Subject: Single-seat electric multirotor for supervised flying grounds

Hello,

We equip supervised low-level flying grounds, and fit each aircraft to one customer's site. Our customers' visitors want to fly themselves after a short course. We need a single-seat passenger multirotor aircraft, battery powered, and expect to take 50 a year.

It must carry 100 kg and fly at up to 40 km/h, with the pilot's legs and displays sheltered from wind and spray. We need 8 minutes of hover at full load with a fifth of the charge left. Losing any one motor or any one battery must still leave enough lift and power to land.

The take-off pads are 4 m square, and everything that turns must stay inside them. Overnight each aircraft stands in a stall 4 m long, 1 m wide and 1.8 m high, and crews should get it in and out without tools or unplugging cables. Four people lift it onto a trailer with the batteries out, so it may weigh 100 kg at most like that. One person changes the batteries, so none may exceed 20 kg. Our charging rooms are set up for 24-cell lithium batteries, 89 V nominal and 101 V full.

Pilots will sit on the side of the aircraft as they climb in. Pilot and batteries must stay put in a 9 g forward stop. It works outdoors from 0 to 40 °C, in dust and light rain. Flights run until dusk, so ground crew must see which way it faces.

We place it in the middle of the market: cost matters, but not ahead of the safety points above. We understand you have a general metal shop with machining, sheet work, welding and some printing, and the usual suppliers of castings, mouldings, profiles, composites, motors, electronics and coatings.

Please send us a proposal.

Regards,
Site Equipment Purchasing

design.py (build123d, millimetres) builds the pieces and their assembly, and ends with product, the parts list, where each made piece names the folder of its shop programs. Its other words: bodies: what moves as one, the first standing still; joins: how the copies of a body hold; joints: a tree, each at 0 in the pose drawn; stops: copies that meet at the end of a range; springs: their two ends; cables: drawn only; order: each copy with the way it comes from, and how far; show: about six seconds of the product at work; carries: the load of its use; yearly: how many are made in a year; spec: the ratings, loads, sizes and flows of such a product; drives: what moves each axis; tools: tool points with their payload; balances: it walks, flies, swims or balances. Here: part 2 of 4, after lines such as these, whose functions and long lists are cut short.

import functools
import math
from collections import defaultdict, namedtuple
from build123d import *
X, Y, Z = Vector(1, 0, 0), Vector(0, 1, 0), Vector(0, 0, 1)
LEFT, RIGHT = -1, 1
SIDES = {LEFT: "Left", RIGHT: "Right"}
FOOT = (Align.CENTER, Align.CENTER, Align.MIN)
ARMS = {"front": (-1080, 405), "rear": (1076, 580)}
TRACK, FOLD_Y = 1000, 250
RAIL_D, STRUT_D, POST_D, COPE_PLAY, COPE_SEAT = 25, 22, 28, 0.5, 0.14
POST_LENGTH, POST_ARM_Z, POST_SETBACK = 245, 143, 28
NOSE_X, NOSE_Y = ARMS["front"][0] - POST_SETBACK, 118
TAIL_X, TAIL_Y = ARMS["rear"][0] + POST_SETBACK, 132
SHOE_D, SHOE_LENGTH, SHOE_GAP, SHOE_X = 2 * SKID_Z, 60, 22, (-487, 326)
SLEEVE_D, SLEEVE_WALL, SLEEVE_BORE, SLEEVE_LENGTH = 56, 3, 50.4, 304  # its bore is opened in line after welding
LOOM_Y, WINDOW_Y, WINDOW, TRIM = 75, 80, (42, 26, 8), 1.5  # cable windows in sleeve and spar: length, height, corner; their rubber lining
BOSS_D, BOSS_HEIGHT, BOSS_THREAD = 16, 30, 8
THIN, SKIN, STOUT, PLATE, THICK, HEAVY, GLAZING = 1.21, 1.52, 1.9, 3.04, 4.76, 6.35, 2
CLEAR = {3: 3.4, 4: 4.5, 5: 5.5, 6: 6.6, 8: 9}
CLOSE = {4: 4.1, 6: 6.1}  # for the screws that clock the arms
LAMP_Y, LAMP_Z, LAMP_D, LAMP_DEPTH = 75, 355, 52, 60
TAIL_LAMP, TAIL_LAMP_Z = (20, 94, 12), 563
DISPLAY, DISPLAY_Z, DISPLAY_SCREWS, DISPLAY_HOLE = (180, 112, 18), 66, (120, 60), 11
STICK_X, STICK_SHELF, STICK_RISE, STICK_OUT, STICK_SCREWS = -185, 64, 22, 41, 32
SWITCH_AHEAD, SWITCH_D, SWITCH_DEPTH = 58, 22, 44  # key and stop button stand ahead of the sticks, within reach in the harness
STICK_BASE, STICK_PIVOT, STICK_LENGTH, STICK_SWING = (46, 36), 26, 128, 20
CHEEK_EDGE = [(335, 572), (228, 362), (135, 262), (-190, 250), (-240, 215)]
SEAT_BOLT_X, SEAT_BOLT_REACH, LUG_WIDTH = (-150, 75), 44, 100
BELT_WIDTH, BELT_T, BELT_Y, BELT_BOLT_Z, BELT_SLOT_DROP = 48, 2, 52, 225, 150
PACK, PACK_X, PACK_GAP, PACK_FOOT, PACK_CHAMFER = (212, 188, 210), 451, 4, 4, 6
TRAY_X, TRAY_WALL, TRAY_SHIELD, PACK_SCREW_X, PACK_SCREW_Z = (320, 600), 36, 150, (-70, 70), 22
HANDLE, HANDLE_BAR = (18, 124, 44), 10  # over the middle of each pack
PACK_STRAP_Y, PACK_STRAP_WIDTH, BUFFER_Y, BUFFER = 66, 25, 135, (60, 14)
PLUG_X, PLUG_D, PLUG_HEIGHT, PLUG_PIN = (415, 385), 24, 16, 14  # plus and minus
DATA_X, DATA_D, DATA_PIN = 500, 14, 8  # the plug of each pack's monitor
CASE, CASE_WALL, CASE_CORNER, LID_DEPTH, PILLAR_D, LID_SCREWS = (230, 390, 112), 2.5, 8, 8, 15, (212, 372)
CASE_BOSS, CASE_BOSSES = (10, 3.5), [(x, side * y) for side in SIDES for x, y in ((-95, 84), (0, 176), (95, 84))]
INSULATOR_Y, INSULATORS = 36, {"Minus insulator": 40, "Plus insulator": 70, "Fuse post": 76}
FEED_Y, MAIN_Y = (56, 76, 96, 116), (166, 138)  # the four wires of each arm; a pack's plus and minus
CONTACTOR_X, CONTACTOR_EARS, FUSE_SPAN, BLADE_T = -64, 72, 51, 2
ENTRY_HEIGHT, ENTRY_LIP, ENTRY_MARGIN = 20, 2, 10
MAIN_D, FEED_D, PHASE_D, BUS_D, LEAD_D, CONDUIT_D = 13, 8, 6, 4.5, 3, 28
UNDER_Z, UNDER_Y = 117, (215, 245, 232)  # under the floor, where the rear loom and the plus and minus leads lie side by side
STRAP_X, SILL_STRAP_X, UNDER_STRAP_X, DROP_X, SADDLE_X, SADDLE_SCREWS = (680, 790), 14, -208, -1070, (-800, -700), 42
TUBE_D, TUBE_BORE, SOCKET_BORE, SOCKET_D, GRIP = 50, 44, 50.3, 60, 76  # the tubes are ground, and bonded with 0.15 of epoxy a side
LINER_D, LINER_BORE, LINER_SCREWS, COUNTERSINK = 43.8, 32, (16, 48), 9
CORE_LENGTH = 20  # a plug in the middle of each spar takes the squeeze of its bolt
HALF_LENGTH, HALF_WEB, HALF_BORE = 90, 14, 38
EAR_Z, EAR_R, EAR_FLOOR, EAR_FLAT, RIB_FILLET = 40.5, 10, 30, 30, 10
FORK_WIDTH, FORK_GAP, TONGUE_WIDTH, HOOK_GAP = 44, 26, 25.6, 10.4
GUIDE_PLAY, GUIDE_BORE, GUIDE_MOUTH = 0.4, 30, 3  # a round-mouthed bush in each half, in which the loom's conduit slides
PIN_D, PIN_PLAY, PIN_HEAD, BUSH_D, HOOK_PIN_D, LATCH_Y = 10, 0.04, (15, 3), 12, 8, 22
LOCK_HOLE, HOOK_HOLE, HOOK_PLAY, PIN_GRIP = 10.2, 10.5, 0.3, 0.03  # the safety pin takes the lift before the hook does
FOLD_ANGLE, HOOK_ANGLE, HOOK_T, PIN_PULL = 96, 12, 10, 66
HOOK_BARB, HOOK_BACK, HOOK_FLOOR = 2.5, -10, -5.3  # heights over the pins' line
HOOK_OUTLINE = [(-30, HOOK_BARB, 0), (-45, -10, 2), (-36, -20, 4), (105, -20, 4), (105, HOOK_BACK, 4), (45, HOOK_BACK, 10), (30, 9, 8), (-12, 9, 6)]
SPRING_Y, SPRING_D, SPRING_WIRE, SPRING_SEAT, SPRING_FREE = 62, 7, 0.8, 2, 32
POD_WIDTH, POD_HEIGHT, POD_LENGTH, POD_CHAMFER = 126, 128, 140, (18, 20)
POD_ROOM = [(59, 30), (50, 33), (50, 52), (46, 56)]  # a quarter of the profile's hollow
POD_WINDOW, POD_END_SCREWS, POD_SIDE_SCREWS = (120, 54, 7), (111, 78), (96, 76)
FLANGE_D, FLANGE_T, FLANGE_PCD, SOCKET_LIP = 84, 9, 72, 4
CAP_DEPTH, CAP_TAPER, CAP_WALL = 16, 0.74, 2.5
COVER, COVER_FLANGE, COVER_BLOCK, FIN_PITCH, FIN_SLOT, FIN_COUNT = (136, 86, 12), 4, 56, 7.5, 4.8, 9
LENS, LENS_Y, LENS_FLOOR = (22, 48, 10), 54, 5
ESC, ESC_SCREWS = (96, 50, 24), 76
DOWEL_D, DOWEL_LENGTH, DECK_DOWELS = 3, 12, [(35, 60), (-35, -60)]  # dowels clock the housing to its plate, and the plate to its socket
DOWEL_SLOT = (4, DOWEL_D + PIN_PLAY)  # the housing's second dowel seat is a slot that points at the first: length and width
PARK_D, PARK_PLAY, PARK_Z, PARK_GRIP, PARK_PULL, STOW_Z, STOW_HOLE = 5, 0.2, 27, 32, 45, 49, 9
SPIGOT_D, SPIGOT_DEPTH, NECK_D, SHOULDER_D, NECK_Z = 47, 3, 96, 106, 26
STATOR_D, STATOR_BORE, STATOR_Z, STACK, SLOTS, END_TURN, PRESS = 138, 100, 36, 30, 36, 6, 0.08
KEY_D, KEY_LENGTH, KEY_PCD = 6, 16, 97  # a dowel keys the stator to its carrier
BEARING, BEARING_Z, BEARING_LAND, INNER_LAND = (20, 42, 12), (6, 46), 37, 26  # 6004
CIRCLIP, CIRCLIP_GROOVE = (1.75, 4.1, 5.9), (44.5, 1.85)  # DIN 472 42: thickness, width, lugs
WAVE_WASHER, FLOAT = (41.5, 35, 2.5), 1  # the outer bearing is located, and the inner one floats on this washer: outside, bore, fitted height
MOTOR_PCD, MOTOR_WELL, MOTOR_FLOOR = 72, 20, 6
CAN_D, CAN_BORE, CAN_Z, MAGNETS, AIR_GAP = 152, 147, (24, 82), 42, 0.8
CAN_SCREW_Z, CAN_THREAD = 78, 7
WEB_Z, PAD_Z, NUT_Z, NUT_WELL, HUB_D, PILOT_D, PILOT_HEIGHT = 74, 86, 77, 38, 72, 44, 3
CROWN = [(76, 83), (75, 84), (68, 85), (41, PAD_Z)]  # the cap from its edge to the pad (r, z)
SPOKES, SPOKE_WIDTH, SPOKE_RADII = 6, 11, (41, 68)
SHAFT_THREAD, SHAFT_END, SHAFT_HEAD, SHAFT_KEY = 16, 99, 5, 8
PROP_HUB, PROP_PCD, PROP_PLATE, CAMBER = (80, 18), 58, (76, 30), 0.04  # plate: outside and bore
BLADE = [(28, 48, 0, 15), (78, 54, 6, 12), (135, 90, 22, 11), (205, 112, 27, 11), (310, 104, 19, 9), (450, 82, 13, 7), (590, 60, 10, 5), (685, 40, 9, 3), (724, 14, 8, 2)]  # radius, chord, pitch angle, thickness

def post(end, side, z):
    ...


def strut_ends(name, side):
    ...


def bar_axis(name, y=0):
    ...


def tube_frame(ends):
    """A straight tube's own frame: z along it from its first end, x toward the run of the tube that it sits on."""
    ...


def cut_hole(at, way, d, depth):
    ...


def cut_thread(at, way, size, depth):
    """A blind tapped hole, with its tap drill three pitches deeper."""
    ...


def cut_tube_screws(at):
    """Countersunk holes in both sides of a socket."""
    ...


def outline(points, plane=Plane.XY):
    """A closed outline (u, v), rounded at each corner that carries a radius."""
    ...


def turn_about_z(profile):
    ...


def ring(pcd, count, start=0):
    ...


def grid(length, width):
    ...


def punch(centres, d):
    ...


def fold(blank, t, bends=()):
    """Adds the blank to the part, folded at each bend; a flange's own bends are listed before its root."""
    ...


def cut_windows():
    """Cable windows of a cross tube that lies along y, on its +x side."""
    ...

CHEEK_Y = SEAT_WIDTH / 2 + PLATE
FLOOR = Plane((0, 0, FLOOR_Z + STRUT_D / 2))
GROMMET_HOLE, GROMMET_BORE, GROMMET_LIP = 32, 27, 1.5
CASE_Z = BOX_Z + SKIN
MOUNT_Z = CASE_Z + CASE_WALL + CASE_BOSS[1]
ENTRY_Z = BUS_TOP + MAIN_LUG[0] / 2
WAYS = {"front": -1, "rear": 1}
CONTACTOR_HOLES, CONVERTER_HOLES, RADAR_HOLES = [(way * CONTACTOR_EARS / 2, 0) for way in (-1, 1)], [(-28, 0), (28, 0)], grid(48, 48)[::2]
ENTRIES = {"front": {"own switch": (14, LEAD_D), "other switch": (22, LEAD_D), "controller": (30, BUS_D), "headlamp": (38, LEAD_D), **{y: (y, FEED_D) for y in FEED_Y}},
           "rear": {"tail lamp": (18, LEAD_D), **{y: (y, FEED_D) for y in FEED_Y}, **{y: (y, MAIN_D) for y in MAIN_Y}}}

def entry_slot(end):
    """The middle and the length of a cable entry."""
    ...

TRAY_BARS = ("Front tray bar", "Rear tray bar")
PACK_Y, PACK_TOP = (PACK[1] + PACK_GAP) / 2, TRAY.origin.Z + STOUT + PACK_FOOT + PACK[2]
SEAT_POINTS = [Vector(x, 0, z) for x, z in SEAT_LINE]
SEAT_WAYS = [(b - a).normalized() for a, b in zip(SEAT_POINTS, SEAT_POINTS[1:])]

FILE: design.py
def webbing(path, radius, plane):
    """The edge view of a strap along a path (u, v)."""
    left, right = [], []
    for k, p in enumerate(map(Vector, path)):
        before = (p - Vector(path[k - 1])).normalized() if k else None
        after = (Vector(path[k + 1]) - p).normalized() if k + 1 < len(path) else None
        inner = before is not None and after is not None
        before, after = before if k else after, after if k + 1 < len(path) else before
        normal = Z.cross(before + after) / (1 + before.dot(after)) * BELT_T / 2
        hand = math.copysign(BELT_T / 2, before.cross(after).Z)
        left.append((*tuple(p + normal)[:2], inner * (radius - hand)))
        right.append((*tuple(p - normal)[:2], inner * (radius + hand)))
    return outline(left + right[::-1], plane)


def sewn_loop(bar, width):
    """Adds the loop of a strap round a cross tube."""
    at, _, d = bar_axis(bar)
    add(Plane(at - Y * width / 2, z_dir=Y) * make_round((d + 2 * BELT_T, 0, width), bore=d))


LAP_Z, ANCHOR_REACH = CHEEK_EDGE[2][1] + 4, 22


def make_belt_anchor():
    half = BELT_WIDTH / 2
    with BuildPart() as part:
        with BuildSketch():
            add(outline([(-12, -14, 8), (12, -14, 8), (half, 10, 4), (half, ANCHOR_REACH), (-half, ANCHOR_REACH), (-half, 10, 4)]))
            punch([(0, 0)], CLEAR[8])
        extrude(amount=BELT_T)
    return part.part


def make_lap_belt():
    y, z = CHEEK_Y + BELT_T / 2, BELT_BOLT_Z + ANCHOR_REACH
    with BuildPart() as part:
        extrude(webbing([(-y, z), (-y, LAP_Z), (y, LAP_Z), (y, z)], 3, Plane.YZ), BELT_WIDTH / 2, both=True)
    return part.part


def make_shoulder_strap():
    bar, _, d = bar_axis("Harness bar")
    slot = SEAT_POINTS[3] - SEAT_WAYS[2] * BELT_SLOT_DROP
    front = slot + SEAT_WAYS[2].cross(Y) * 48
    with BuildPart() as part:
        path = [(bar.X - d / 2 - 1, bar.Z), (slot.X + 8, slot.Z - 3), (front.X, front.Z), (SEAT_BOLT_X[1] + 22, LAP_Z + BELT_T), (SEAT_BOLT_X[1] - 20, LAP_Z + BELT_T)]
        extrude(webbing(path, 12, Plane.XZ), BELT_WIDTH / 2, both=True)
        sewn_loop("Harness bar", BELT_WIDTH)
    return part.part


def make_pack_strap():
    """Webbing from one tray bar over a pack to the other, with the cam buckle that draws it tight."""
    bars = [bar_axis(name) for name in TRAY_BARS]
    out, top = PACK[0] / 2 + BELT_T / 2, PACK_TOP + BELT_T / 2
    front, rear = ([(bar.at.X - way * (bar.d + BELT_T) / 2, bar.at.Z), (PACK_X + way * out, top - PACK_CHAMFER - 0.5), (PACK_X + way * (out - PACK_CHAMFER - 0.5), top)] for bar, way in zip(bars, (-1, 1)))
    with BuildPart() as part:
        extrude(webbing(front + rear[::-1], 2, Plane.XZ), PACK_STRAP_WIDTH / 2, both=True)
        for name in TRAY_BARS:
            sewn_loop(name, PACK_STRAP_WIDTH)
        with Locations((PACK_X + PACK[0] / 3, 0, PACK_TOP)):
            Box(40, PACK_STRAP_WIDTH + 8, 12, align=FOOT)
    return part.part


def make_buckle():
    with BuildPart() as part:
        turn_about_z([(0, 0), (26, 0), (26, 12, 3), (18, 12), (18, 18, 2), (0, 18)])
    return part.part


# ---------------------------------------------------------------- arms and folds

SPAR_HALF = FOLD_Y - HALF_WEB
ARM_LENGTH = TRACK - SOCKET_LIP - FOLD_Y - HALF_WEB


def make_carbon_tube(length, windows=False):
    with BuildPart() as part:
        with BuildSketch(Plane.XZ):
            Circle(TUBE_D / 2)
            Circle(TUBE_BORE / 2, mode=Mode.SUBTRACT)
        extrude(amount=length / 2, both=True)
        for y in (way * (length / 2 - s) for way in (-1, 1) for s in LINER_SCREWS):
            cut_hole((-TUBE_D, y, 0), X, CLOSE[4], 2 * TUBE_D)
        if windows:
            cut_windows()
    return part.part


LINER = [(LINER_BORE / 2, 0, 1), (LINER_D / 2, 0, 0.5), (LINER_D / 2, GRIP, 0.5), (LINER_BORE / 2, GRIP, 1)]


def make_tube_liner():
    with BuildPart() as part:
        turn_about_z(LINER)
        for z in LINER_SCREWS:
            cut_hole((-TUBE_D, 0, z), X, 4, 2 * TUBE_D)
    return part.part


CORE = [(0, -CORE_LENGTH / 2), (LINER_D / 2, -CORE_LENGTH / 2, 1), (LINER_D / 2, CORE_LENGTH / 2, 1), (0, CORE_LENGTH / 2)]


def make_spar_core():
    with BuildPart() as part:
        turn_about_z(CORE)
        cut_hole(X * -TUBE_D, X, CLOSE[6], 2 * TUBE_D)
    return part.part


EAR_TOP = EAR_Z + EAR_R
RIB_LINE = [(EAR_FLAT, EAR_TOP), (HALF_LENGTH, EAR_FLOOR)]  # the ribs fall along this line (y, z)


def half_section():
    """A fold half seen along the arm: the socket, with a rib above and below."""
    with BuildSketch() as section:
        Circle(SOCKET_D / 2)
        Rectangle(FORK_WIDTH, 2 * EAR_TOP)
        fillet([v for v in section.vertices() if abs(abs(v.X) - FORK_WIDTH / 2) < 1e-6 and abs(v.Y) < EAR_FLOOR], RIB_FILLET)
    return section.sketch


def half_body():
    """What both fold halves share. The socket runs along +y from the stop face."""
    with BuildPart() as part:
        extrude(Plane.XZ * half_section(), HALF_LENGTH, dir=Y)
        for way in (1, -1):
            add(Solid.make_cylinder(EAR_R, FORK_WIDTH, Plane((-FORK_WIDTH / 2, 0, way * EAR_Z), z_dir=X)))
            extrude(outline([(y, way * z) for y, z in (*RIB_LINE, (HALF_LENGTH, EAR_TOP))], Plane.YZ), SOCKET_D, both=True, mode=Mode.SUBTRACT)
        revolve(outline([(0, 0), (HALF_BORE / 2 + 1, 0), (HALF_BORE / 2, 1), (HALF_BORE / 2, HALF_WEB), (SOCKET_BORE / 2, HALF_WEB),
                         (SOCKET_BORE / 2, HALF_LENGTH - 1), (SOCKET_BORE / 2 + 1, HALF_LENGTH), (0, HALF_LENGTH)]), Axis.Y, mode=Mode.SUBTRACT)
        for s in LINER_SCREWS:
            cut_tube_screws(Y * (HALF_WEB + s))
    return part.part


# Folded, a horn on the arm half lies on the floor of the root's upper fork, and the safety pin goes through both
TRANSIT_HOLE = (LATCH_Y, EAR_FLOOR + EAR_R)
PIVOT = Vector(0, EAR_Z)
HORN = PIVOT + (Vector(-TRANSIT_HOLE[0], TRANSIT_HOLE[1]) - PIVOT).rotate(Axis.Z, -FOLD_ANGLE)
HORN_WAY = (HORN - PIVOT).normalized()
HORN_BACK = HORN_WAY.cross(Z) * EAR_R
HORN_FOOT = PIVOT + HORN_BACK + HORN_WAY * (EAR_R - HORN_BACK.Y) / HORN_WAY.Y
HORN_CORNERS = [PIVOT - HORN_BACK, HORN + HORN_WAY * EAR_R - HORN_BACK, HORN + HORN_WAY * EAR_R + HORN_BACK, HORN_FOOT, Vector(EAR_FLAT, EAR_TOP)]
ROOT_HOLES = [(0, EAR_Z), TRANSIT_HOLE, (0, -EAR_Z), (LATCH_Y, -EAR_Z)]


def cut_rib(x0, x1, way):
    """Clears a strip of the upper (1) or lower (-1) rib from end to end."""
    extrude(outline([(x0, EAR_FLOOR * way), (x1, EAR_FLOOR * way), (x1, 2 * EAR_TOP * way), (x0, 2 * EAR_TOP * way)], Plane.XZ), 2 * HALF_LENGTH, both=True, mode=Mode.SUBTRACT)


def make_root_half():
    with BuildPart() as part:
        add(half_body())
        for way in (1, -1):
            cut_rib(-FORK_GAP / 2, FORK_GAP / 2, way)
        for y, z in ROOT_HOLES:
            cut_hole((-SOCKET_D, y, z), X, PIN_D, 2 * SOCKET_D)
    return part.part


def make_arm_half():
    with BuildPart() as part:
        add(half_body())
        for way in (1, -1):
            cut_rib(TONGUE_WIDTH / 2, SOCKET_D, way)
            cut_rib(-SOCKET_D, -TONGUE_WIDTH / 2, way)
        cut_rib(-HOOK_GAP / 2, HOOK_GAP / 2, -1)
        horn = [(p.X, p.Y, r) for p, r in zip(HORN_CORNERS, (0, EAR_R, EAR_R, EAR_R, 0))]
        extrude(outline(horn + [(EAR_FLAT, EAR_Z)], Plane.YZ), TONGUE_WIDTH / 2, both=True)
        for y, z, d in ((0, EAR_Z, BUSH_D), (HORN.X, HORN.Y, LOCK_HOLE), (0, -EAR_Z, LOCK_HOLE), (LATCH_Y, -EAR_Z, HOOK_PIN_D - PIN_GRIP)):
            cut_hole((-SOCKET_D, y, z), X, d, 2 * SOCKET_D)
        cut_hole((0, SPRING_Y, SPRING_SEAT - EAR_FLOOR), -Z, SPRING_D + 1, EAR_TOP)
    return part.part


def make_loom_guide():
    inner, outer, length = GUIDE_BORE / 2, (HALF_BORE - GUIDE_PLAY) / 2, HALF_WEB - 0.5
    with BuildPart() as part:
        revolve(outline([(inner, 0, 1), (outer, 0), (outer, length), (inner, length, GUIDE_MOUTH)], Plane.XZ), Axis.Z)
    return part.part


def hook_profile():
    """The latch from the side, about the safety pin: a ramped nose, a throat round the catch pin, and a thumb lever."""
    face = -LATCH_Y - PIN_D / 2 - HOOK_PLAY
    return outline(HOOK_OUTLINE + [(HOOK_OUTLINE[-1][0], HOOK_FLOOR, 4.2), (face, HOOK_FLOOR, 4.2), (face, HOOK_BARB)])


def make_latch_hook():
    with BuildPart() as part:
        extrude(hook_profile(), HOOK_T)
        cut_hole((0, 0, 0), Z, HOOK_HOLE, HOOK_T)
        cut_hole((LATCH_Y, 0, 0), Z, HOOK_PIN_D + 0.03, HOOK_T)
        cut_hole((SPRING_Y, HOOK_BACK - SPRING_SEAT, HOOK_T / 2), Y, SPRING_D + 1, 2 * SPRING_SEAT)
    return part.part


SPRING_FITTED = EAR_Z - EAR_FLOOR - HOOK_BACK + 2 * SPRING_SEAT


def make_latch_spring():
    with BuildPart() as part:
        turn_about_z([(SPRING_D / 2 - SPRING_WIRE, 0), (SPRING_D / 2, 0), (SPRING_D / 2, SPRING_FITTED), (SPRING_D / 2 - SPRING_WIRE, SPRING_FITTED)])
    return part.part


CLIP_GROOVE, CLIP_Z = (8, 1.1), FORK_WIDTH + 0.2  # DIN 6799 8
PIN_R, PIN_END = (PIN_D - PIN_PLAY) / 2, FORK_WIDTH + 4
FOLD_PIN = [(0, -PIN_HEAD[1]), (PIN_HEAD[0] / 2, -PIN_HEAD[1], 0.5), (PIN_HEAD[0] / 2, 0), (PIN_R, 0), (PIN_R, PIN_END, 0.8), (0, PIN_END)]


def make_fold_pin():
    with BuildPart() as part:
        turn_about_z(FOLD_PIN)
        revolve(outline([(CLIP_GROOVE[0] / 2, CLIP_Z), (PIN_D, CLIP_Z), (PIN_D, CLIP_Z + CLIP_GROOVE[1]), (CLIP_GROOVE[0] / 2, CLIP_Z + CLIP_GROOVE[1])], Plane.XZ), Axis.Z, mode=Mode.SUBTRACT)
    return part.part


# ---------------------------------------------------------------- pods

def quartered(quarter):
    """A whole outline from its corners in the first quadrant."""
    upper = quarter + [(-p[0], *p[1:]) for p in quarter[::-1]]
    return upper + [(p[0], -p[1], *p[2:]) for p in upper[::-1]]


POD_OUTLINE = quartered([(POD_WIDTH / 2, POD_HEIGHT / 2 - POD_CHAMFER[1], 3), (POD_WIDTH / 2 - POD_CHAMFER[0], POD_HEIGHT / 2, 3)])
POD_HOLLOW = quartered([(*p, 2) for p in POD_ROOM])
MOTOR_SCREWS, LEAD_AT, LEAD_SHIFT, END_THREAD = ring(MOTOR_PCD, 4, 45), (0, MOTOR_PCD / 2), -2, 12

DOWEL_DEPTH, DOWEL_SLOT_DEPTH = DOWEL_LENGTH - HEAVY + 1.5, DOWEL_LENGTH - HEAVY + 1
POD_END = Plane.XZ.offset(POD_LENGTH / 2)  # the housing's face toward its plate


def dowel_slot():
    first, second = (Vector(centre) for centre in DECK_DOWELS)
    with BuildSketch() as slot:
        with Locations(second):
            SlotOverall(*DOWEL_SLOT, rotation=X.get_angle(first - second))
    return slot.sketch


def make_pod_housing():
    with BuildPart() as part:
        extrude(outline(POD_OUTLINE, Plane.XZ), POD_LENGTH / 2, both=True)
        extrude(outline(POD_HOLLOW, Plane.XZ), POD_LENGTH / 2, both=True, mode=Mode.SUBTRACT)
        with BuildSketch(Plane.YZ):
            RectangleRounded(*POD_WINDOW)
        extrude(amount=POD_WIDTH, both=True, mode=Mode.SUBTRACT)
        for way in (1, -1):
            for (x, y), d in [((0, 0), SPIGOT_D), (LEAD_AT, MOTOR_WELL)] + [(p, 6) for p in MOTOR_SCREWS]:
                cut_hole((x, y, 0), Z * way, d, POD_HEIGHT)
            for y, z in grid(*POD_SIDE_SCREWS):
                cut_hole((0, y, z), X * way, 4, POD_WIDTH)
            for x, z in grid(*POD_END_SCREWS):
                cut_thread((x, way * POD_LENGTH / 2, z), Y * -way, 4, END_THREAD)
        cut_hole(POD_END.from_local_coords(DECK_DOWELS[0]), Y, DOWEL_D, DOWEL_DEPTH)
        extrude(POD_END * dowel_slot(), -DOWEL_SLOT_DEPTH, mode=Mode.SUBTRACT)
    return part.part


FLANGE_SCREWS, FLANGE_DOWEL = ring(FLANGE_PCD, 4, 45), (0, FLANGE_PCD / 2)
PLATE_DOWELS = DECK_DOWELS + [(0, -FLANGE_PCD / 2)]


def flat_pod_plate():
    with BuildSketch() as blank:
        add(outline(POD_OUTLINE))
        punch([(0, 0)], SOCKET_D + 0.3)
        punch([(0, STOW_Z)], STOW_HOLE)
    return blank.sketch


def make_pod_plate():
    with BuildPart() as part:
        fold(flat_pod_plate(), HEAVY)
        for centres, d in ((FLANGE_SCREWS, CLEAR[5]), (grid(*POD_END_SCREWS), CLEAR[4]), (PLATE_DOWELS, DOWEL_D - PIN_GRIP)):
            for x, y in centres:
                cut_hole((x, y, 0), Z, d, HEAVY)
    return part.part


SOCKET_END = POD_LENGTH / 2  # from the flange's face to the rotor axis
POD_SOCKET = [(SOCKET_BORE / 2, -10, 1), (SOCKET_D / 2, -10, 1), (SOCKET_D / 2, 0), (FLANGE_D / 2, 0, 0.5), (FLANGE_D / 2, FLANGE_T, 0.5), (SOCKET_D / 2, FLANGE_T),
              (SOCKET_D / 2, SOCKET_END, 0.5), (TUBE_BORE / 2, SOCKET_END, 1), (TUBE_BORE / 2, SOCKET_END - SOCKET_LIP), (SOCKET_BORE / 2, SOCKET_END - SOCKET_LIP)]
SOCKET_SCREWS = [SOCKET_END - SOCKET_LIP - s for s in LINER_SCREWS]


def make_pod_socket():
    with BuildPart() as part:
        turn_about_z(POD_SOCKET)
        for x, y in FLANGE_SCREWS:
            cut_hole((x, y, 0), Z, 5, FLANGE_T)
        cut_hole((*FLANGE_DOWEL, 0), Z, DOWEL_D, FLANGE_T)
        for z in SOCKET_SCREWS:
            cut_tube_screws(Z * z)
    return part.part


def make_pod_cap():
    def shell(wall):
        sizes = [(0, 1), (5, 1), (CAP_DEPTH - wall, CAP_TAPER)]
        return [outline([(x * f - math.copysign(wall, x), y * f - math.copysign(wall, y), r) for x, y, r in POD_OUTLINE], Plane.XY.offset(z)) for z, f in sizes]
    with BuildPart() as part:
        loft(shell(0), ruled=True)
        loft(shell(CAP_WALL), ruled=True, mode=Mode.SUBTRACT)
        with GridLocations(*POD_END_SCREWS, 2, 2):
            Cylinder(6.5, 7, align=FOOT)
        for x, y in grid(*POD_END_SCREWS):
            cut_hole((x, y, 0), Z, CLEAR[4], CAP_DEPTH)
            cut_hole((x, y, 4), Z, 8.5, CAP_DEPTH)
    return part.part


FINS = [FIN_PITCH * (k - (FIN_COUNT - 1) / 2) for k in range(FIN_COUNT)]
LENS_POCKET = (LENS[0] + 0.2, LENS[1] + 0.2, 3.5)


def make_controller_cover():
    with BuildPart() as part:
        with BuildSketch():
            RectangleRounded(*COVER[:2], 6)
        extrude(amount=COVER_FLANGE)
        with BuildSketch(Plane.XY.offset(COVER_FLANGE)):
            Rectangle(COVER[0], COVER_BLOCK)
            with Locations(*[(x, 0) for x in FINS]):
                Rectangle(FIN_SLOT, COVER_BLOCK, mode=Mode.SUBTRACT)
        extrude(amount=COVER[2] - COVER_FLANGE)
        with BuildSketch(Plane.XY.offset(LENS_FLOOR)):
            with GridLocations(2 * LENS_Y, 0, 2, 1):
                RectangleRounded(*LENS_POCKET)
        extrude(amount=COVER[2], mode=Mode.SUBTRACT)
        for x, y in grid(*POD_SIDE_SCREWS):
            cut_hole((x, y, 0), Z, CLEAR[4], COVER[2])
        for way in (1, -1):
            cut_hole((way * ESC_SCREWS / 2, 0, 0), Z, CLEAR[3], COVER[2])
            cut_hole((way * LENS_Y, 0, 0), Z, CLEAR[4], COVER[2])
    return part.part


def make_lead_seal():
    """Sealant that is poured round the three phase leads where they pass the carrier's floor and the housing."""
    with BuildPart() as part:
        with BuildSketch(Plane.XY.offset(MOTOR_FLOOR - 1)):
            Circle(MOTOR_WELL / 2 - 0.02)
            with Locations((0, LEAD_SHIFT)):
                SlotOverall(3 * PHASE_D + 0.2, PHASE_D, mode=Mode.SUBTRACT)
        extrude(amount=POD_ROOM[-1][1] - POD_HEIGHT / 2 - MOTOR_FLOOR + 1)
    return part.part


def make_speed_controller():
    """Heat spreader, transistors, capacitors and terminal block; it hangs below z = 0. Its board and potting are left off"""
    length, width, depth = ESC
    with BuildPart() as part:
        Box(length, width, 8, align=(Align.CENTER, Align.CENTER, Align.MAX))
        with Locations((0, 0, -9)):
            with GridLocations(12, 26, 3, 2):
                Box(9, 14, 2)
        with Locations(*[(-34, y, -14) for y in (-16, 0, 16)]):
            Cylinder(6.5, 24, rotation=(0, 90, 0))
        with Locations((length / 2 - 14, 0, -depth / 2)):
            Box(28, width, depth)
        for way in (1, -1):
            cut_hole((way * ESC_SCREWS / 2, 0, 0), -Z, 3, 6)
    return part.part

# ---------------------------------------------------------------- motors and propellers

CARRIER_TOP = STATOR_Z + STACK
SEAT_R, RING_R, FLOAT_R = (STATOR_BORE + PRESS) / 2, BEARING[1] / 2 - 0.01, BEARING[1] / 2 + 0.01  # the outer bearing's seat is 42 N7, the inner one's 42 G7
LAND_Z, HUB_Z = BEARING_Z[0] + BEARING[2] + FLOAT, BEARING_Z[1] + BEARING[2]
CIRCLIP_Z = (BEARING_Z[0] - WAVE_WASHER[2] - CIRCLIP[0], HUB_Z)
CARRIER = [(FLOAT_R, -SPIGOT_DEPTH, 0.5), (SPIGOT_D / 2 - 0.02, -SPIGOT_DEPTH, 0.5), (SPIGOT_D / 2 - 0.02, 0), (NECK_D / 2, 0), (SHOULDER_D / 2, NECK_Z), (SHOULDER_D / 2, STATOR_Z),
           (SEAT_R, STATOR_Z), (SEAT_R, CARRIER_TOP, 1), (RING_R, CARRIER_TOP, 1), (RING_R, BEARING_Z[1]), (BEARING_LAND / 2, BEARING_Z[1]),
           (BEARING_LAND / 2, LAND_Z), (FLOAT_R, LAND_Z)]
WELLS, LEAD_Z, KEY_AT = ring(MOTOR_PCD, 8), 23, ring(KEY_PCD, 1, 22.5)[0]
DRAIN_D, DRAIN_Z, DRAIN_DEPTH = 3, MOTOR_FLOOR + 1, 6  # rain runs out of each well
DRAINS = [Vector(p).normalized() for p in WELLS]
CAN_SCREWS = [Vector(p) for p in ring(2, 3, 180 / SPOKES)]  # outward along every other spoke


def make_stator_carrier():
    with BuildPart() as part:
        turn_about_z(CARRIER)
        for z in CIRCLIP_Z:
            cut_hole(Z * z, Z, *CIRCLIP_GROOVE)
        for x, y in WELLS:
            cut_hole((x, y, MOTOR_FLOOR), Z, MOTOR_WELL, CARRIER_TOP)
        for x, y in MOTOR_SCREWS:
            cut_hole((x, y, 0), Z, CLEAR[6], MOTOR_FLOOR)
        cut_hole((*LEAD_AT, 0), Z, MOTOR_WELL, MOTOR_FLOOR)
        cut_hole((*LEAD_AT, LEAD_Z), Y, MOTOR_WELL - 0.5, SHOULDER_D)
        cut_hole((*KEY_AT, CARRIER_TOP), -Z, KEY_D - PIN_GRIP, KEY_LENGTH)
        cut_hole((0, -MOTOR_PCD / 2, PARK_Z), -Y, PARK_D + PARK_PLAY, SHOULDER_D)
        for way in DRAINS:
            cut_hole(way * (NECK_D / 2 - DRAIN_DEPTH) + Z * DRAIN_Z, way, DRAIN_D, 2 * DRAIN_DEPTH)
    return part.part


LEAD_Y = STATOR_BORE / 2 + 7


def make_stator():
    with BuildPart() as part:
        with BuildSketch(Plane.XY.offset(STATOR_Z)):
            Circle(STATOR_D / 2)
            Circle(STATOR_BORE / 2, mode=Mode.SUBTRACT)
            with PolarLocations(STATOR_D / 2, SLOTS, 180 / SLOTS):
                Rectangle(5, 2.5, mode=Mode.SUBTRACT)
            punch([KEY_AT], KEY_D + 0.1)
        extrude(amount=STACK)
        with BuildSketch(Plane.XY.offset(STATOR_Z - END_TURN)):
            with PolarLocations(STATOR_BORE / 2 + 10.5, SLOTS):
                Rectangle(11, 8.5)
        extrude(amount=STACK + 2 * END_TURN)
        with Locations((0, LEAD_Y + 4, LEAD_Z + 2)):
            Box(20, 8, 12)
    return part.part


def make_magnet_ring():
    inner = STATOR_D / 2 + AIR_GAP
    with BuildPart() as part:
        turn_about_z([(CAN_BORE / 2, CAN_Z[0]), (CAN_D / 2, CAN_Z[0], 2), (CAN_D / 2, CAN_Z[1]), (CAN_BORE / 2, CAN_Z[1])])
        with BuildSketch(Plane.XY.offset(STATOR_Z)):
            with PolarLocations(inner + 2, MAGNETS):
                Rectangle(4, 8.5)
        extrude(amount=STACK)
        for way in CAN_SCREWS:
            cut_hole(Z * CAN_SCREW_Z, way, CLEAR[3], CAN_D)
        with BuildSketch(Plane.XZ):  # two notches in its skirt take the parking pin
            SlotCenterPoint((0, CAN_Z[0]), (0, PARK_Z), PARK_D + PARK_PLAY)
        extrude(amount=CAN_D, both=True, mode=Mode.SUBTRACT)
    return part.part


RIM_R = (CAN_BORE + PRESS) / 2
ROTOR_CAP = [(BEARING[0] / 2, HUB_Z, 0.5), (INNER_LAND / 2, HUB_Z), (INNER_LAND / 2, HUB_Z + 3), (NUT_WELL / 2, HUB_Z + 3, 1), (NUT_WELL / 2, CARRIER_TOP + 2), (HUB_D / 2, CARRIER_TOP + 2, 1), (HUB_D / 2, WEB_Z),
             (RIM_R, WEB_Z, 0.5), (RIM_R, CAN_Z[1]), (CAN_D / 2, CAN_Z[1]), *CROWN, (PILOT_D / 2, PAD_Z), (PILOT_D / 2, PAD_Z + PILOT_HEIGHT, 0.5),
             (NUT_WELL / 2, PAD_Z + PILOT_HEIGHT, 0.5), (NUT_WELL / 2, NUT_Z), (BEARING[0] / 2, NUT_Z)]
PROP_SCREWS = ring(PROP_PCD, 4, 45)


def cap_window():
    """One of the openings between the spokes, which pump air over the windings."""
    with BuildSketch() as window:
        Circle(SPOKE_RADII[1])
        Circle(SPOKE_RADII[0], mode=Mode.SUBTRACT)
        half = math.pi / SPOKES
        tip = SPOKE_WIDTH / 2 / math.sin(half)
        add(outline([(tip, 0), (tip + CAN_D, -CAN_D * math.tan(half)), (tip + CAN_D, CAN_D * math.tan(half))]), mode=Mode.INTERSECT)
        fillet(window.vertices(), 6)
    return window.sketch


def make_rotor_cap():
    with BuildPart() as part:
        turn_about_z(ROTOR_CAP)
        with BuildSketch(Plane.XY.offset(WEB_Z)):
            with PolarLocations(0, SPOKES):
                add(cap_window())
        extrude(amount=PAD_Z - WEB_Z, mode=Mode.SUBTRACT)
        for x, y in PROP_SCREWS:
            cut_hole((x, y, PAD_Z), -Z, 6, PAD_Z - HUB_Z)
        for way in CAN_SCREWS:
            cut_thread(way * RIM_R + Z * CAN_SCREW_Z, -way, 3, CAN_THREAD)
    return part.part


JOURNAL_R, RELIEF = BEARING[0] / 2 - 0.005, (13.7, 2.5)  # thread relief: diameter, width
SHAFT = [(0, BEARING_Z[0] - SHAFT_HEAD), (INNER_LAND / 2, BEARING_Z[0] - SHAFT_HEAD, 0.5), (INNER_LAND / 2, BEARING_Z[0]), (JOURNAL_R, BEARING_Z[0]), (JOURNAL_R, NUT_Z - 2, 0.5),
         (SHAFT_THREAD / 2, NUT_Z - 2), (SHAFT_THREAD / 2, SHAFT_END, 1), (0, SHAFT_END)]


def make_motor_shaft():
    with BuildPart() as part:
        turn_about_z(SHAFT)
        revolve(outline([(RELIEF[0] / 2, NUT_Z - 2), (SHAFT_THREAD / 2, NUT_Z - 2), (SHAFT_THREAD / 2, NUT_Z - 2 + RELIEF[1]), (RELIEF[0] / 2, NUT_Z - 2 + RELIEF[1])], Plane.XZ), Axis.Z, mode=Mode.SUBTRACT)
        with BuildSketch(Plane.XY.offset(SHAFT_END)):  # a key holds the shaft while its nut is tightened
            RegularPolygon(SHAFT_KEY / 2, 6, major_radius=False)
        extrude(amount=-SHAFT_KEY, mode=Mode.SUBTRACT)
        cut_hole(Z * SHAFT_END, -Z, SHAFT_KEY, SHAFT_KEY + 4)
    return part.part


SPACER_LENGTH = BEARING_Z[1] - BEARING_Z[0] - BEARING[2]
SPACER = [(BEARING[0] / 2 + 0.1, 0, 0.3), (INNER_LAND / 2 - 0.5, 0, 0.3), (INNER_LAND / 2 - 0.5, SPACER_LENGTH, 0.3), (BEARING[0] / 2 + 0.1, SPACER_LENGTH, 0.3)]


def make_bearing_spacer():
    with BuildPart() as part:
        turn_about_z(SPACER)
    return part.part


def flat_propeller_plate():
    with BuildSketch() as blank:
        Circle(PROP_PLATE[0] / 2)
        punch([(0, 0)], PROP_PLATE[1])
        punch(PROP_SCREWS, CLEAR[6])
    return blank.sketch


def make_propeller_plate():
    with BuildPart() as part:
        fold(flat_propeller_plate(), PLATE)
    return part.part


def make_propeller(hand):
    """Two twisted blades on a hub that takes the pilot from either face; hand is 1 if it turns anticlockwise from above."""
    d, height = PROP_HUB
    with BuildPart() as blade:
        for radius, chord, pitch, thick in BLADE:
            foil = [(-0.58, 0.02), (-0.2, 0.38), (0.15, 0.56), (0.37, 0.32), (0.42, 0), (0.36, -0.28), (0.12, -0.4), (-0.22, -0.26), (-0.58, -0.06)]
            with BuildSketch(Plane.YZ.offset(radius).rotated((hand * pitch, 0, 0))):
                with BuildLine():
                    skin = Spline(*[(hand * u * chord, v * thick + CAMBER * chord * (0.25 - (2 * u + 0.16) ** 2)) for u, v in foil])
                    Line(skin @ 1, skin @ 0)
                make_face()
        loft()
    with BuildPart() as part:
        Cylinder(d / 2, height)
        with PolarLocations(0, 2):
            add(blade.part)
        for way in (Z, -Z):
            cut_hole(way * (height / 2 - 6), way, PILOT_D + 0.1, 7)
        for (x, y), size in [((0, 0), PROP_PLATE[1])] + [(p, CLEAR[6]) for p in PROP_SCREWS]:
            cut_hole((x, y, -height), Z, size, 2 * height)
    return part.part


# ---------------------------------------------------------------- standard parts

HEADS = {  # diameter, height, key
    "ISO4762": {3: (5.5, 3, 2.5), 4: (7, 4, 3), 5: (8.5, 5, 4), 6: (10, 6, 5)},
    "ISO7380": {3: (5.7, 1.65, 2), 4: (7.6, 2.2, 2.5), 6: (10.5, 3.3, 4), 8: (14, 4.4, 5)},
    "ISO10642": {4: (8.96, 2.48, 2.5)},
}
NUTS = {"ISO7040 M6": (6, 10, 5.2, 7), "ISO7040 M8": (8, 13, 6.8, 9.2), "ISO10511 M16x1.5": (16, 24, 14.8, 19.6)}  # thread, flats, hexagon, height


def make_screw(name):
    standard, size = name.split(" M")
    size, length = map(int, size.split("x"))
    d, height, key = HEADS[standard][size]
    head = {"ISO4762": [(size / 2, 0), (d / 2, 0), (d / 2, height, height / 10), (0, height)],
            "ISO7380": [(size / 2, 0), (d / 2, 0), (d / 2, 0.15 * height), (0.45 * d, 0.4 * height), (0.21 * d, height), (0, height)],
            "ISO10642": [(size / 2, -height), (d / 2, 0), (0, 0)]}[standard]
    with BuildPart() as part:
        turn_about_z([(0, -length), (size / 2, -length, min(0.12 * size, 0.6)), *head])
        with BuildSketch(Plane.XY.offset(head[-1][1])):
            RegularPolygon(key / 2, 6, major_radius=False)
        extrude(amount=-0.55 * height, mode=Mode.SUBTRACT)
    return part.part


def make_nut(name):
    size, flats, hexagon, height = NUTS[name]
    with BuildPart() as part:
        with BuildSketch():
            RegularPolygon(flats / 2, 6, major_radius=False)
        extrude(amount=hexagon)
        Cylinder(0.46 * flats, height, align=FOOT)
        cut_hole((0, 0, 0), Z, size, height)
    return part.part


def make_round(*steps, bore=0):
    """A bought part of stepped diameters (d, from z, to z)."""
    with BuildPart() as part:
        for d, start, end in steps:
            with Locations((0, 0, start)):
                Cylinder(d / 2, end - start, align=FOOT)
        if bore:
            Cylinder(bore / 2, 500, mode=Mode.SUBTRACT)
    return part.part


def make_case(size, holes=(), thread=4):
    """A bought unit in a rounded case, with tapped holes in its underside."""
    with BuildPart() as part:
        with BuildSketch():
            RectangleRounded(*size[:2], 4)
        extrude(amount=size[2])
        chamfer(part.faces().sort_by(Axis.Z)[-1].edges(), 1)
        for x, y in holes:
            cut_hole((x, y, 0), Z, thread, 9)
    return part.part


def make_pad(length, width, t):
    with BuildPart() as part:
        with BuildSketch():
            RectangleRounded(length, width, 4)
        extrude(amount=t)
    return part.part


def make_pod_light():
    with BuildPart() as part:
        add(make_case(LENS))
        add(make_round((4, -LENS_FLOOR - 0.5, 0)))  # sleeve of its lead
    return part.part


def make_clip():
    with BuildPart() as part:
        with BuildSketch():
            Circle(8)
            Circle(CLIP_GROOVE[0] / 2, mode=Mode.SUBTRACT)
            add(outline([(0, -3), (9, -4.2), (9, 4.2), (0, 3)]), mode=Mode.SUBTRACT)
        extrude(amount=1)
    return part.part


def make_circlip():
    thickness, width, lug = CIRCLIP
    r = CIRCLIP_GROOVE[0] / 2
    eyes = [(r - 1 - lug / 2, way * 6) for way in (-1, 1)]
    with BuildPart() as part:
        with BuildSketch():
            Circle(r)
            Circle(r - width, mode=Mode.SUBTRACT)
            with Locations((r, 0)):
                Rectangle(r, 12, mode=Mode.SUBTRACT)
            with Locations(*eyes):
                Circle(lug / 2)
            punch(eyes, 2.5)
        extrude(amount=thickness)
    return part.part


def make_lock_pin(d, length):
    """A ball-lock pin with its button and grip below z = 0; its balls are left off"""
    r, size = (d - PIN_PLAY) / 2, math.sqrt(d / PIN_D)
    handle = [(0, -26), (3, -26), (3, -22), (10, -22, 1), (10, -17, 1), (6, -15), (6, -4), (8, -3), (8, 0)]
    with BuildPart() as part:
        turn_about_z([tuple(size * v for v in p) for p in handle] + [(r, 0), (r, length, 1), (0, length)])
    return part.part


def make_window_trim():
    """Rubber edging that lines a cable window through sleeve and spar, with a lip on each."""
    inside, outside = TUBE_BORE / 2, SLEEVE_D / 2
    length, height, corner = WINDOW
    with BuildPart() as part:
        for first, last, more in ((inside - TRIM, inside, 1), (inside, outside, 0), (outside, outside + TRIM, 2)):
            with BuildPart():
                add(Plane.XZ * make_round((2 * last, -length, length), bore=2 * first))
                with BuildSketch(Plane.YZ):
                    RectangleRounded(length + 2 * more, height + 2 * more, corner + more)
                    RectangleRounded(length - 2 * TRIM, height - 2 * TRIM, corner - TRIM, mode=Mode.SUBTRACT)
                extrude(amount=SLEEVE_D, mode=Mode.INTERSECT)
    return part.part


def make_tube_plug(d, t):
    bore = d - 2 * t
    return make_round((bore - 3, -10, 0), (d, 0, 2), *[(bore + 0.8, z, z + 1) for z in (-9, -6, -3)])


def make_shoe():
    with BuildPart() as part:
        with BuildSketch():
            Circle(SHOE_D / 2)
            Circle(RAIL_D / 2 + 0.05, mode=Mode.SUBTRACT)
            with Locations((SHOE_D / 2, 0)):
                Rectangle(SHOE_D, SHOE_GAP, mode=Mode.SUBTRACT)
        extrude(amount=SHOE_LENGTH / 2, both=True)
    return part.part


def make_headlamp():
    r = LAMP_D / 2
    with BuildPart() as part:
        fins = [p for z in range(22, 42, 6) for p in ((r - 1, z), (r - 1, z + 3), (r - 4, z + 3), (r - 4, z + 6))]
        turn_about_z([(0, -16), (4, -16), (4, 0), (12, 0), (r - 6, 12), (r - 4, 22), *fins, (r, 46), (r, LAMP_DEPTH, 1), (r - 3, LAMP_DEPTH), (r - 3, LAMP_DEPTH - 3), (0, LAMP_DEPTH - 3)])
    return part.part


def make_headlamp_lens():
    with BuildPart() as part:
        with BuildSketch(Plane.XZ):
            with BuildLine():
                Polyline((0, 8), (0, 0), (LAMP_D / 2 - 3, 0), (LAMP_D / 2 - 3, 3))
                TangentArc((0, 8), (LAMP_D / 2 - 3, 3), tangent=(1, 0))
            make_face()
        revolve(axis=Axis.Z)
    return part.part


def make_tail_lamp():
    width, height, depth = TAIL_LAMP
    with BuildPart() as part:
        with BuildSketch(Plane.YZ.offset(POST_D / 2 - 4)):
            RectangleRounded(width, height, 6)
        extrude(amount=depth)
        with BuildSketch(Plane.YZ.offset(POST_D / 2 - 4 + depth)):
            with GridLocations(0, 13, 1, 6):
                Circle(4)
        extrude(amount=1.5)
        Cylinder(POST_D / 2 + 0.05, 2 * height, mode=Mode.SUBTRACT)
    return part.part


def make_antenna():
    with BuildPart() as part:
        turn_about_z([(0, -10), (BOSS_THREAD / 2, -10), (BOSS_THREAD / 2, 0), (9, 0), (9, 8), (8, 10), (7.5, 40, 2), (0, 40)])
    return part.part


def make_camera():
    with BuildPart() as part:
        add(make_round((BOSS_THREAD, -10, 0), (BOSS_D, 0, 10)))
        with Locations((0, 0, 28)):
            Sphere(23)
            with Locations((-19, 0, 0)):
                Cylinder(11, 10, rotation=(0, 90, 0))
    return part.part


def make_stick_base():
    width, height = STICK_BASE
    with BuildPart() as part:
        add(make_case((width, width, height), grid(STICK_SCREWS, STICK_SCREWS)))
        add(make_round((9, -8, 0)))  # gland of its lead
        with Locations((0, 0, STICK_PIVOT)):
            Sphere(9.1, mode=Mode.SUBTRACT)
        swing = math.radians(STICK_SWING)
        revolve(outline([(0, STICK_PIVOT), (4 / math.cos(swing), STICK_PIVOT), (4 / math.cos(swing) + 12 * math.tan(swing), STICK_PIVOT + 12), (0, STICK_PIVOT + 12)], Plane.XZ), Axis.Z, mode=Mode.SUBTRACT)
    return part.part


def make_stick():
    with BuildPart() as part:
        Sphere(9)
        turn_about_z([(0, 0), (4, 0), (4, 22), (15, 26), (15, 30), (12, 34), (14, 60), (13, 84), (8, 96), (7, 108), (9, 114), (9, STICK_LENGTH, 3), (0, STICK_LENGTH)])
    return part.part


PACK_SOCKETS = [(x, PLUG_PIN) for x in PLUG_X] + [(DATA_X, DATA_PIN)]


def make_battery_pack():
    length, width, height = PACK
    with BuildPart() as part:
        with BuildSketch(Plane.XY.offset(PACK_FOOT)):
            RectangleRounded(length, width, 10)
        extrude(amount=height)
        chamfer(part.faces().sort_by(Axis.Z)[-1].edges(), PACK_CHAMFER)
        with GridLocations(0, width - 50, 1, 2):
            Box(length - 24, 24, PACK_FOOT, align=FOOT)
        with BuildSketch(Plane.YZ):  # carrying handle
            for less, mode in ((0, Mode.ADD), (HANDLE_BAR, Mode.SUBTRACT)):
                half, foot, top = HANDLE[1] / 2 - less, PACK_FOOT + height, PACK_FOOT + height + HANDLE[2] - less
                add(outline([(-half, foot), (half, foot), (half, top, 18 - less), (-half, top, 18 - less)]), mode=mode)
        extrude(amount=HANDLE[0] / 2, both=True)
        for x, d in PACK_SOCKETS:
            cut_hole((x - PACK_X, 0, PACK_FOOT + height), -Z, d, 12)
        for x in PACK_SCREW_X:
            for side in SIDES:
                cut_hole((x, side * width / 2, PACK_SCREW_Z - STOUT), Y * -side, 6, 14)
    return part.part


def make_battery_plug(d, pin):
    with BuildPart() as part:
        turn_about_z([(0, -11), (pin / 2, -11, 1), (pin / 2, 0), (d / 2, 0), (d / 2, PLUG_HEIGHT, 3), (0, PLUG_HEIGHT)])
    return part.part


def case_shell(height):
    """The base of the sealed case, or its lid upside down: walls, floor, and a pillar in each corner."""
    with BuildPart() as part:
        with BuildSketch():
            RectangleRounded(*CASE[:2], CASE_CORNER)
        extrude(amount=height)
        with BuildSketch(Plane.XY.offset(CASE_WALL)):
            Rectangle(CASE[0] - 2 * CASE_WALL, CASE[1] - 2 * CASE_WALL)
            for x, y in grid(*LID_SCREWS):
                with Locations((x + math.copysign(PILLAR_D / 2, x), y + math.copysign(PILLAR_D / 2, y))):
                    RectangleRounded(2 * PILLAR_D, 2 * PILLAR_D, PILLAR_D / 2, mode=Mode.SUBTRACT)
        extrude(amount=height, mode=Mode.SUBTRACT)
    return part.part


CASE_RIM, BOSS_TOP, INSERT, BOSS_INSERT = CASE[2] - LID_DEPTH, MOUNT_Z - CASE_Z, 10, 5  # its inserts are blind, so no screw breaks the seal


def make_switch_case():
    with BuildPart() as part:
        add(case_shell(CASE_RIM))
        with Locations(*CASE_BOSSES):
            Cylinder(CASE_BOSS[0] / 2, BOSS_TOP, align=FOOT)
        for x, y in CASE_BOSSES:
            cut_hole((x, y, BOSS_TOP), -Z, 4, BOSS_INSERT)
        for x, y in grid(*LID_SCREWS):
            cut_hole((x, y, 0), Z, 4, INSERT)
            cut_hole((x, y, CASE_RIM), -Z, 4, INSERT)
        for end, way in WAYS.items():
            middle, length = entry_slot(end)
            with BuildSketch(Plane.YZ.offset(way * CASE[0] / 2)):
                with Locations(*[(side * middle, ENTRY_Z - CASE_Z) for side in SIDES]):
                    SlotOverall(length, ENTRY_HEIGHT)
            extrude(amount=-way * CASE_WALL, mode=Mode.SUBTRACT)
    return part.part


def make_case_lid():
    with BuildPart() as part:
        add(case_shell(LID_DEPTH))
        for x, y in grid(*LID_SCREWS):
            cut_hole((x, y, 0), Z, CLEAR[4], LID_DEPTH)
    return part.part


def make_cable_entry(end):
    """A rubber insert that seals and grips each cable; it parts along its row of holes, so the lugs are crimped beforehand. Its seam is left off"""
    middle, length = entry_slot(end)
    with BuildPart() as part:
        for z, depth, lip in ((-CASE_WALL - ENTRY_LIP, ENTRY_LIP, 1), (-CASE_WALL, CASE_WALL, 0), (0, ENTRY_LIP, ENTRY_LIP)):
            with BuildSketch(Plane.XY.offset(z)):
                with Locations((middle, 0)):
                    SlotOverall(length + 2 * lip, ENTRY_HEIGHT + 2 * lip)
                for y, d in ENTRIES[end].values():
                    punch([(y, 0)], d)
            extrude(amount=depth)
    return part.part


POST_THREAD, POLE_THREAD, POLE_HEIGHT = 14, 13, INSULATORS["Fuse post"]
POLES = [(0, y - sum(MAIN_Y) / 2) for y in MAIN_Y]


def make_insulator(name):
    height = INSULATORS[name]
    with BuildPart() as part:
        turn_about_z([(0, 0), (10, 0), (10, 12), (7, 17), (7, height - 17), (10, height - 12), (10, height), (0, height)])
        cut_hole((0, 0, 0), Z, 6, POST_THREAD)
        cut_hole((0, 0, height), -Z, 6, POST_THREAD)
    return part.part


def make_contactor():
    with BuildPart() as part:
        with BuildSketch():
            SlotCenterToCenter(CONTACTOR_EARS, 14)
            punch(CONTACTOR_HOLES, 4)
        extrude(amount=8)
        Cylinder(28, POLE_HEIGHT - 8, align=FOOT)
        with Locations(*POLES):
            Cylinder(8, POLE_HEIGHT, align=FOOT)
        for x, y in POLES:
            cut_hole((x, y, POLE_HEIGHT), -Z, 6, POLE_THREAD)
    return part.part


def make_fuse(span, width, t):
    with BuildPart() as part:
        with BuildSketch():
            SlotCenterToCenter(span, width - 2)
            punch([(-span / 2, 0), (span / 2, 0)], CLEAR[6])
        extrude(amount=t)
        with Locations((0, 0, t / 2)):
            Box(span - 24, width, 0.7 * width)
    return part.part


def make_cable_lug(barrel, length, t):
    """A ring lug, whose barrel points along x."""
    with BuildPart() as part:
        with BuildSketch():
            SlotCenterPoint((barrel / 2, 0), (0, 0), barrel + 3)
            punch([(0, 0)], CLEAR[6])
        extrude(amount=t)
        with BuildSketch(Plane.YZ.offset(barrel)):
            with Locations((0, barrel / 2)):
                Circle(barrel / 2 - 0.1)
        extrude(amount=length - barrel)
    return part.part


def make_display():
    with BuildPart() as part:
        add(make_case(DISPLAY, grid(*DISPLAY_SCREWS)))
        add(make_round((9, -8, 0)))  # gland of its lead
        with Locations((0, 0, DISPLAY[2])):
            Box(DISPLAY[0] - 24, DISPLAY[1] - 22, 1, mode=Mode.SUBTRACT)
    return part.part


def make_key_switch():
    with BuildPart() as part:
        turn_about_z([(0, -SWITCH_DEPTH), (SWITCH_D / 2, -SWITCH_DEPTH), (SWITCH_D / 2, 0), (22, 0), (22, 26), (20, 26), (20, 3), (14.5, 3), (14.5, 9), (0, 9)])  # lock in a guard collar
        with Locations((0, 0, 9)):
            Box(3, 20, 16, align=FOOT)
    return part.part


def make_stop_button():
    with BuildPart() as part:
        turn_about_z([(0, -SWITCH_DEPTH), (SWITCH_D / 2, -SWITCH_DEPTH), (SWITCH_D / 2, 0), (22, 0), (22, 26), (20, 26), (20, 3), (9, 3), (9, 15), (17, 15), (17, 23, 3), (0, 23)])  # mushroom in a guard collar
    return part.part


def make_grommet(hole_d, bore_d, t):
    with BuildPart() as part:
        bore, hole = bore_d / 2, hole_d / 2
        turn_about_z([(bore, -GROMMET_LIP), (hole + 1, -GROMMET_LIP), (hole + 1, 0), (hole, 0), (hole, t), (hole + 2, t), (hole + 2, t + GROMMET_LIP), (bore, t + GROMMET_LIP)])
    return part.part


def make_loom_strap(d, *looms):
    """A strap drawn round a tube on the z axis and the looms (x, y, radius) beside it."""
    with BuildPart() as part:
        for extra, mode in ((1, Mode.ADD), (0, Mode.SUBTRACT)):
            circles = [Vector(x, y) + Vector(p) for x, y, r in ((0, 0, d / 2), *looms) for p in ring(2 * (r + extra) / math.cos(math.pi / 24), 24)]
            extrude(Face(Wire.make_polygon(hull(circles))), 5, both=True, mode=mode)
    return part.part


def hull(points):
    def chain(ordered):
        kept = []
        for p in ordered:
            while len(kept) > 1 and (kept[-1] - kept[-2]).cross(p - kept[-2]).Z <= 1e-6:
                kept.pop()
            kept.append(p)
        return kept[:-1]
    points = sorted(points, key=tuple)
    return chain(points) + chain(points[::-1])


SADDLE_Z, SADDLE_FOOT, SADDLE_HOLES = FLOOR.origin.Z - UNDER_Z, 6, [(0, way * SADDLE_SCREWS / 2) for way in (-1, 1)]


def make_cable_saddle():
    r = GROMMET_BORE / 2
    with BuildPart() as part:
        with BuildSketch():
            SlotCenterToCenter(SADDLE_SCREWS, 12, rotation=90)
            punch(SADDLE_HOLES, 4)
        extrude(amount=SADDLE_FOOT)
        for extra, mode in ((1.5, Mode.ADD), (0, Mode.SUBTRACT)):
            top = SADDLE_Z + r + extra
            extrude(outline([(-r - extra, 0), (r + extra, 0), (r + extra, top, r + extra), (-r - extra, top, r + extra)], Plane.YZ), 6, both=True, mode=mode)
    return part.part


# ---------------------------------------------------------------- where each copy goes, and in what order

PLACES, BODIES, JOINS, ORDER = defaultdict(list), defaultdict(list, frame=[]), [], []
JOINTS, DRIVES, STOPS, SPRINGS = [], [], [], []
FLIP = Rot(0, 180, 0)


def located(place):
    return place.location if isinstance(place, Plane) else place


def axis_of(place):
    return Plane(located(place)).z_dir


def put(steps, piece, places, way=None, travel=60, body="frame", joins=(), **how):
    """Places copies of a piece, and adds their step. They come along their own z unless a way is given."""
    places = [located(p) for p in (places if isinstance(places, list) else [places])]
    names = [f"{piece}-{len(PLACES[piece]) + k + 1}" for k in range(len(places))]
    PLACES[piece] += places
    BODIES[body] += names
    JOINS.extend([name, other, kind] for name in names for other, kind in joins)
    steps.append({"put": names, **(how or {"from": axis_of(places[0]) if way is None else way.normalized(), "travel": travel})})
    return names[0]


def put_group(steps, name, inner, way, travel):
    steps += [{"group": name, "steps": inner}, {"put": ["@" + name], "from": way.normalized(), "travel": travel}]


def put_along(steps, name, inner, *path):
    steps += [{"group": name, "steps": inner}, {"put": ["@" + name], "path": list(path)}]


def on(place, centres, z=0, flip=False):
    """Places at centres (x, y) on a face of that frame."""
    return [located(place) * Pos(x, y, z) * (FLIP if flip else Pos()) for x, y in centres]


def welded(*others):
    return [(other, "weld") for other in others]


def facing(at, way, x_dir=None):
    return Plane(Vector(at), x_dir=x_dir, z_dir=way).location


def arm_frame(end, side=RIGHT, y=0):
    """On a cross arm's axis, with its own y pointing outward."""
    x, z = ARMS[end]
    return Pos(x, side * y, z) * Rot(0, 0, 90 - 90 * side)


def spar_frame(end):
    return arm_frame(end, RIGHT if end == "front" else LEFT)


MEMBERS = {}  # the cage's tubes by name and side


def weld_side_frame(steps, side):
    def strut(name, *below):
        frame = tube_frame(strut_ends(name, side))
        MEMBERS[name, side] = put(steps, f"{SIDES[side]} {name}", frame, joins=welded(*[MEMBERS[b, side] for b in below]))

    def bent(name, piece, *below):
        MEMBERS[name, side] = put(steps, piece, Pos(), Z, 150, joins=welded(*[MEMBERS[b, side] for b in below]))

    bent("lower rail", f"{SIDES[side]} lower rail")
    for name in ("shin post", "diagonal", "lower post", "tail brace"):
        strut(name, "lower rail")
    bent("waist rail", f"{SIDES[side]} waist rail", "shin post", "diagonal", "lower post", "tail brace")
    for name in ("dash post", "upper post"):
        strut(name, "waist rail")
    turn = -2 * math.degrees(math.atan2(TAIL_Y - NOSE_Y, TAIL_X - NOSE_X))
    across = Pos() if side == RIGHT else Pos(NOSE_X, -NOSE_Y, 0) * Rot(0, 0, turn) * Pos(-NOSE_X, -NOSE_Y, 0)
    MEMBERS["arch", side] = put(steps, "Arch", across, Z, 150, joins=welded(*[MEMBERS[b, side] for b in ("dash post", "upper post", "waist rail")]))
    for end, way, rails in (("front", -X, ("arch", "lower rail")), ("rear", X, ("arch", "waist rail", "lower rail"))):
        foot = post(end, side, ARMS[end][1] - POST_ARM_Z).at
        MEMBERS[end, side] = put(steps, "End post", facing(foot, Z, -way), way, joins=welded(*[MEMBERS[r, side] for r in rails]))
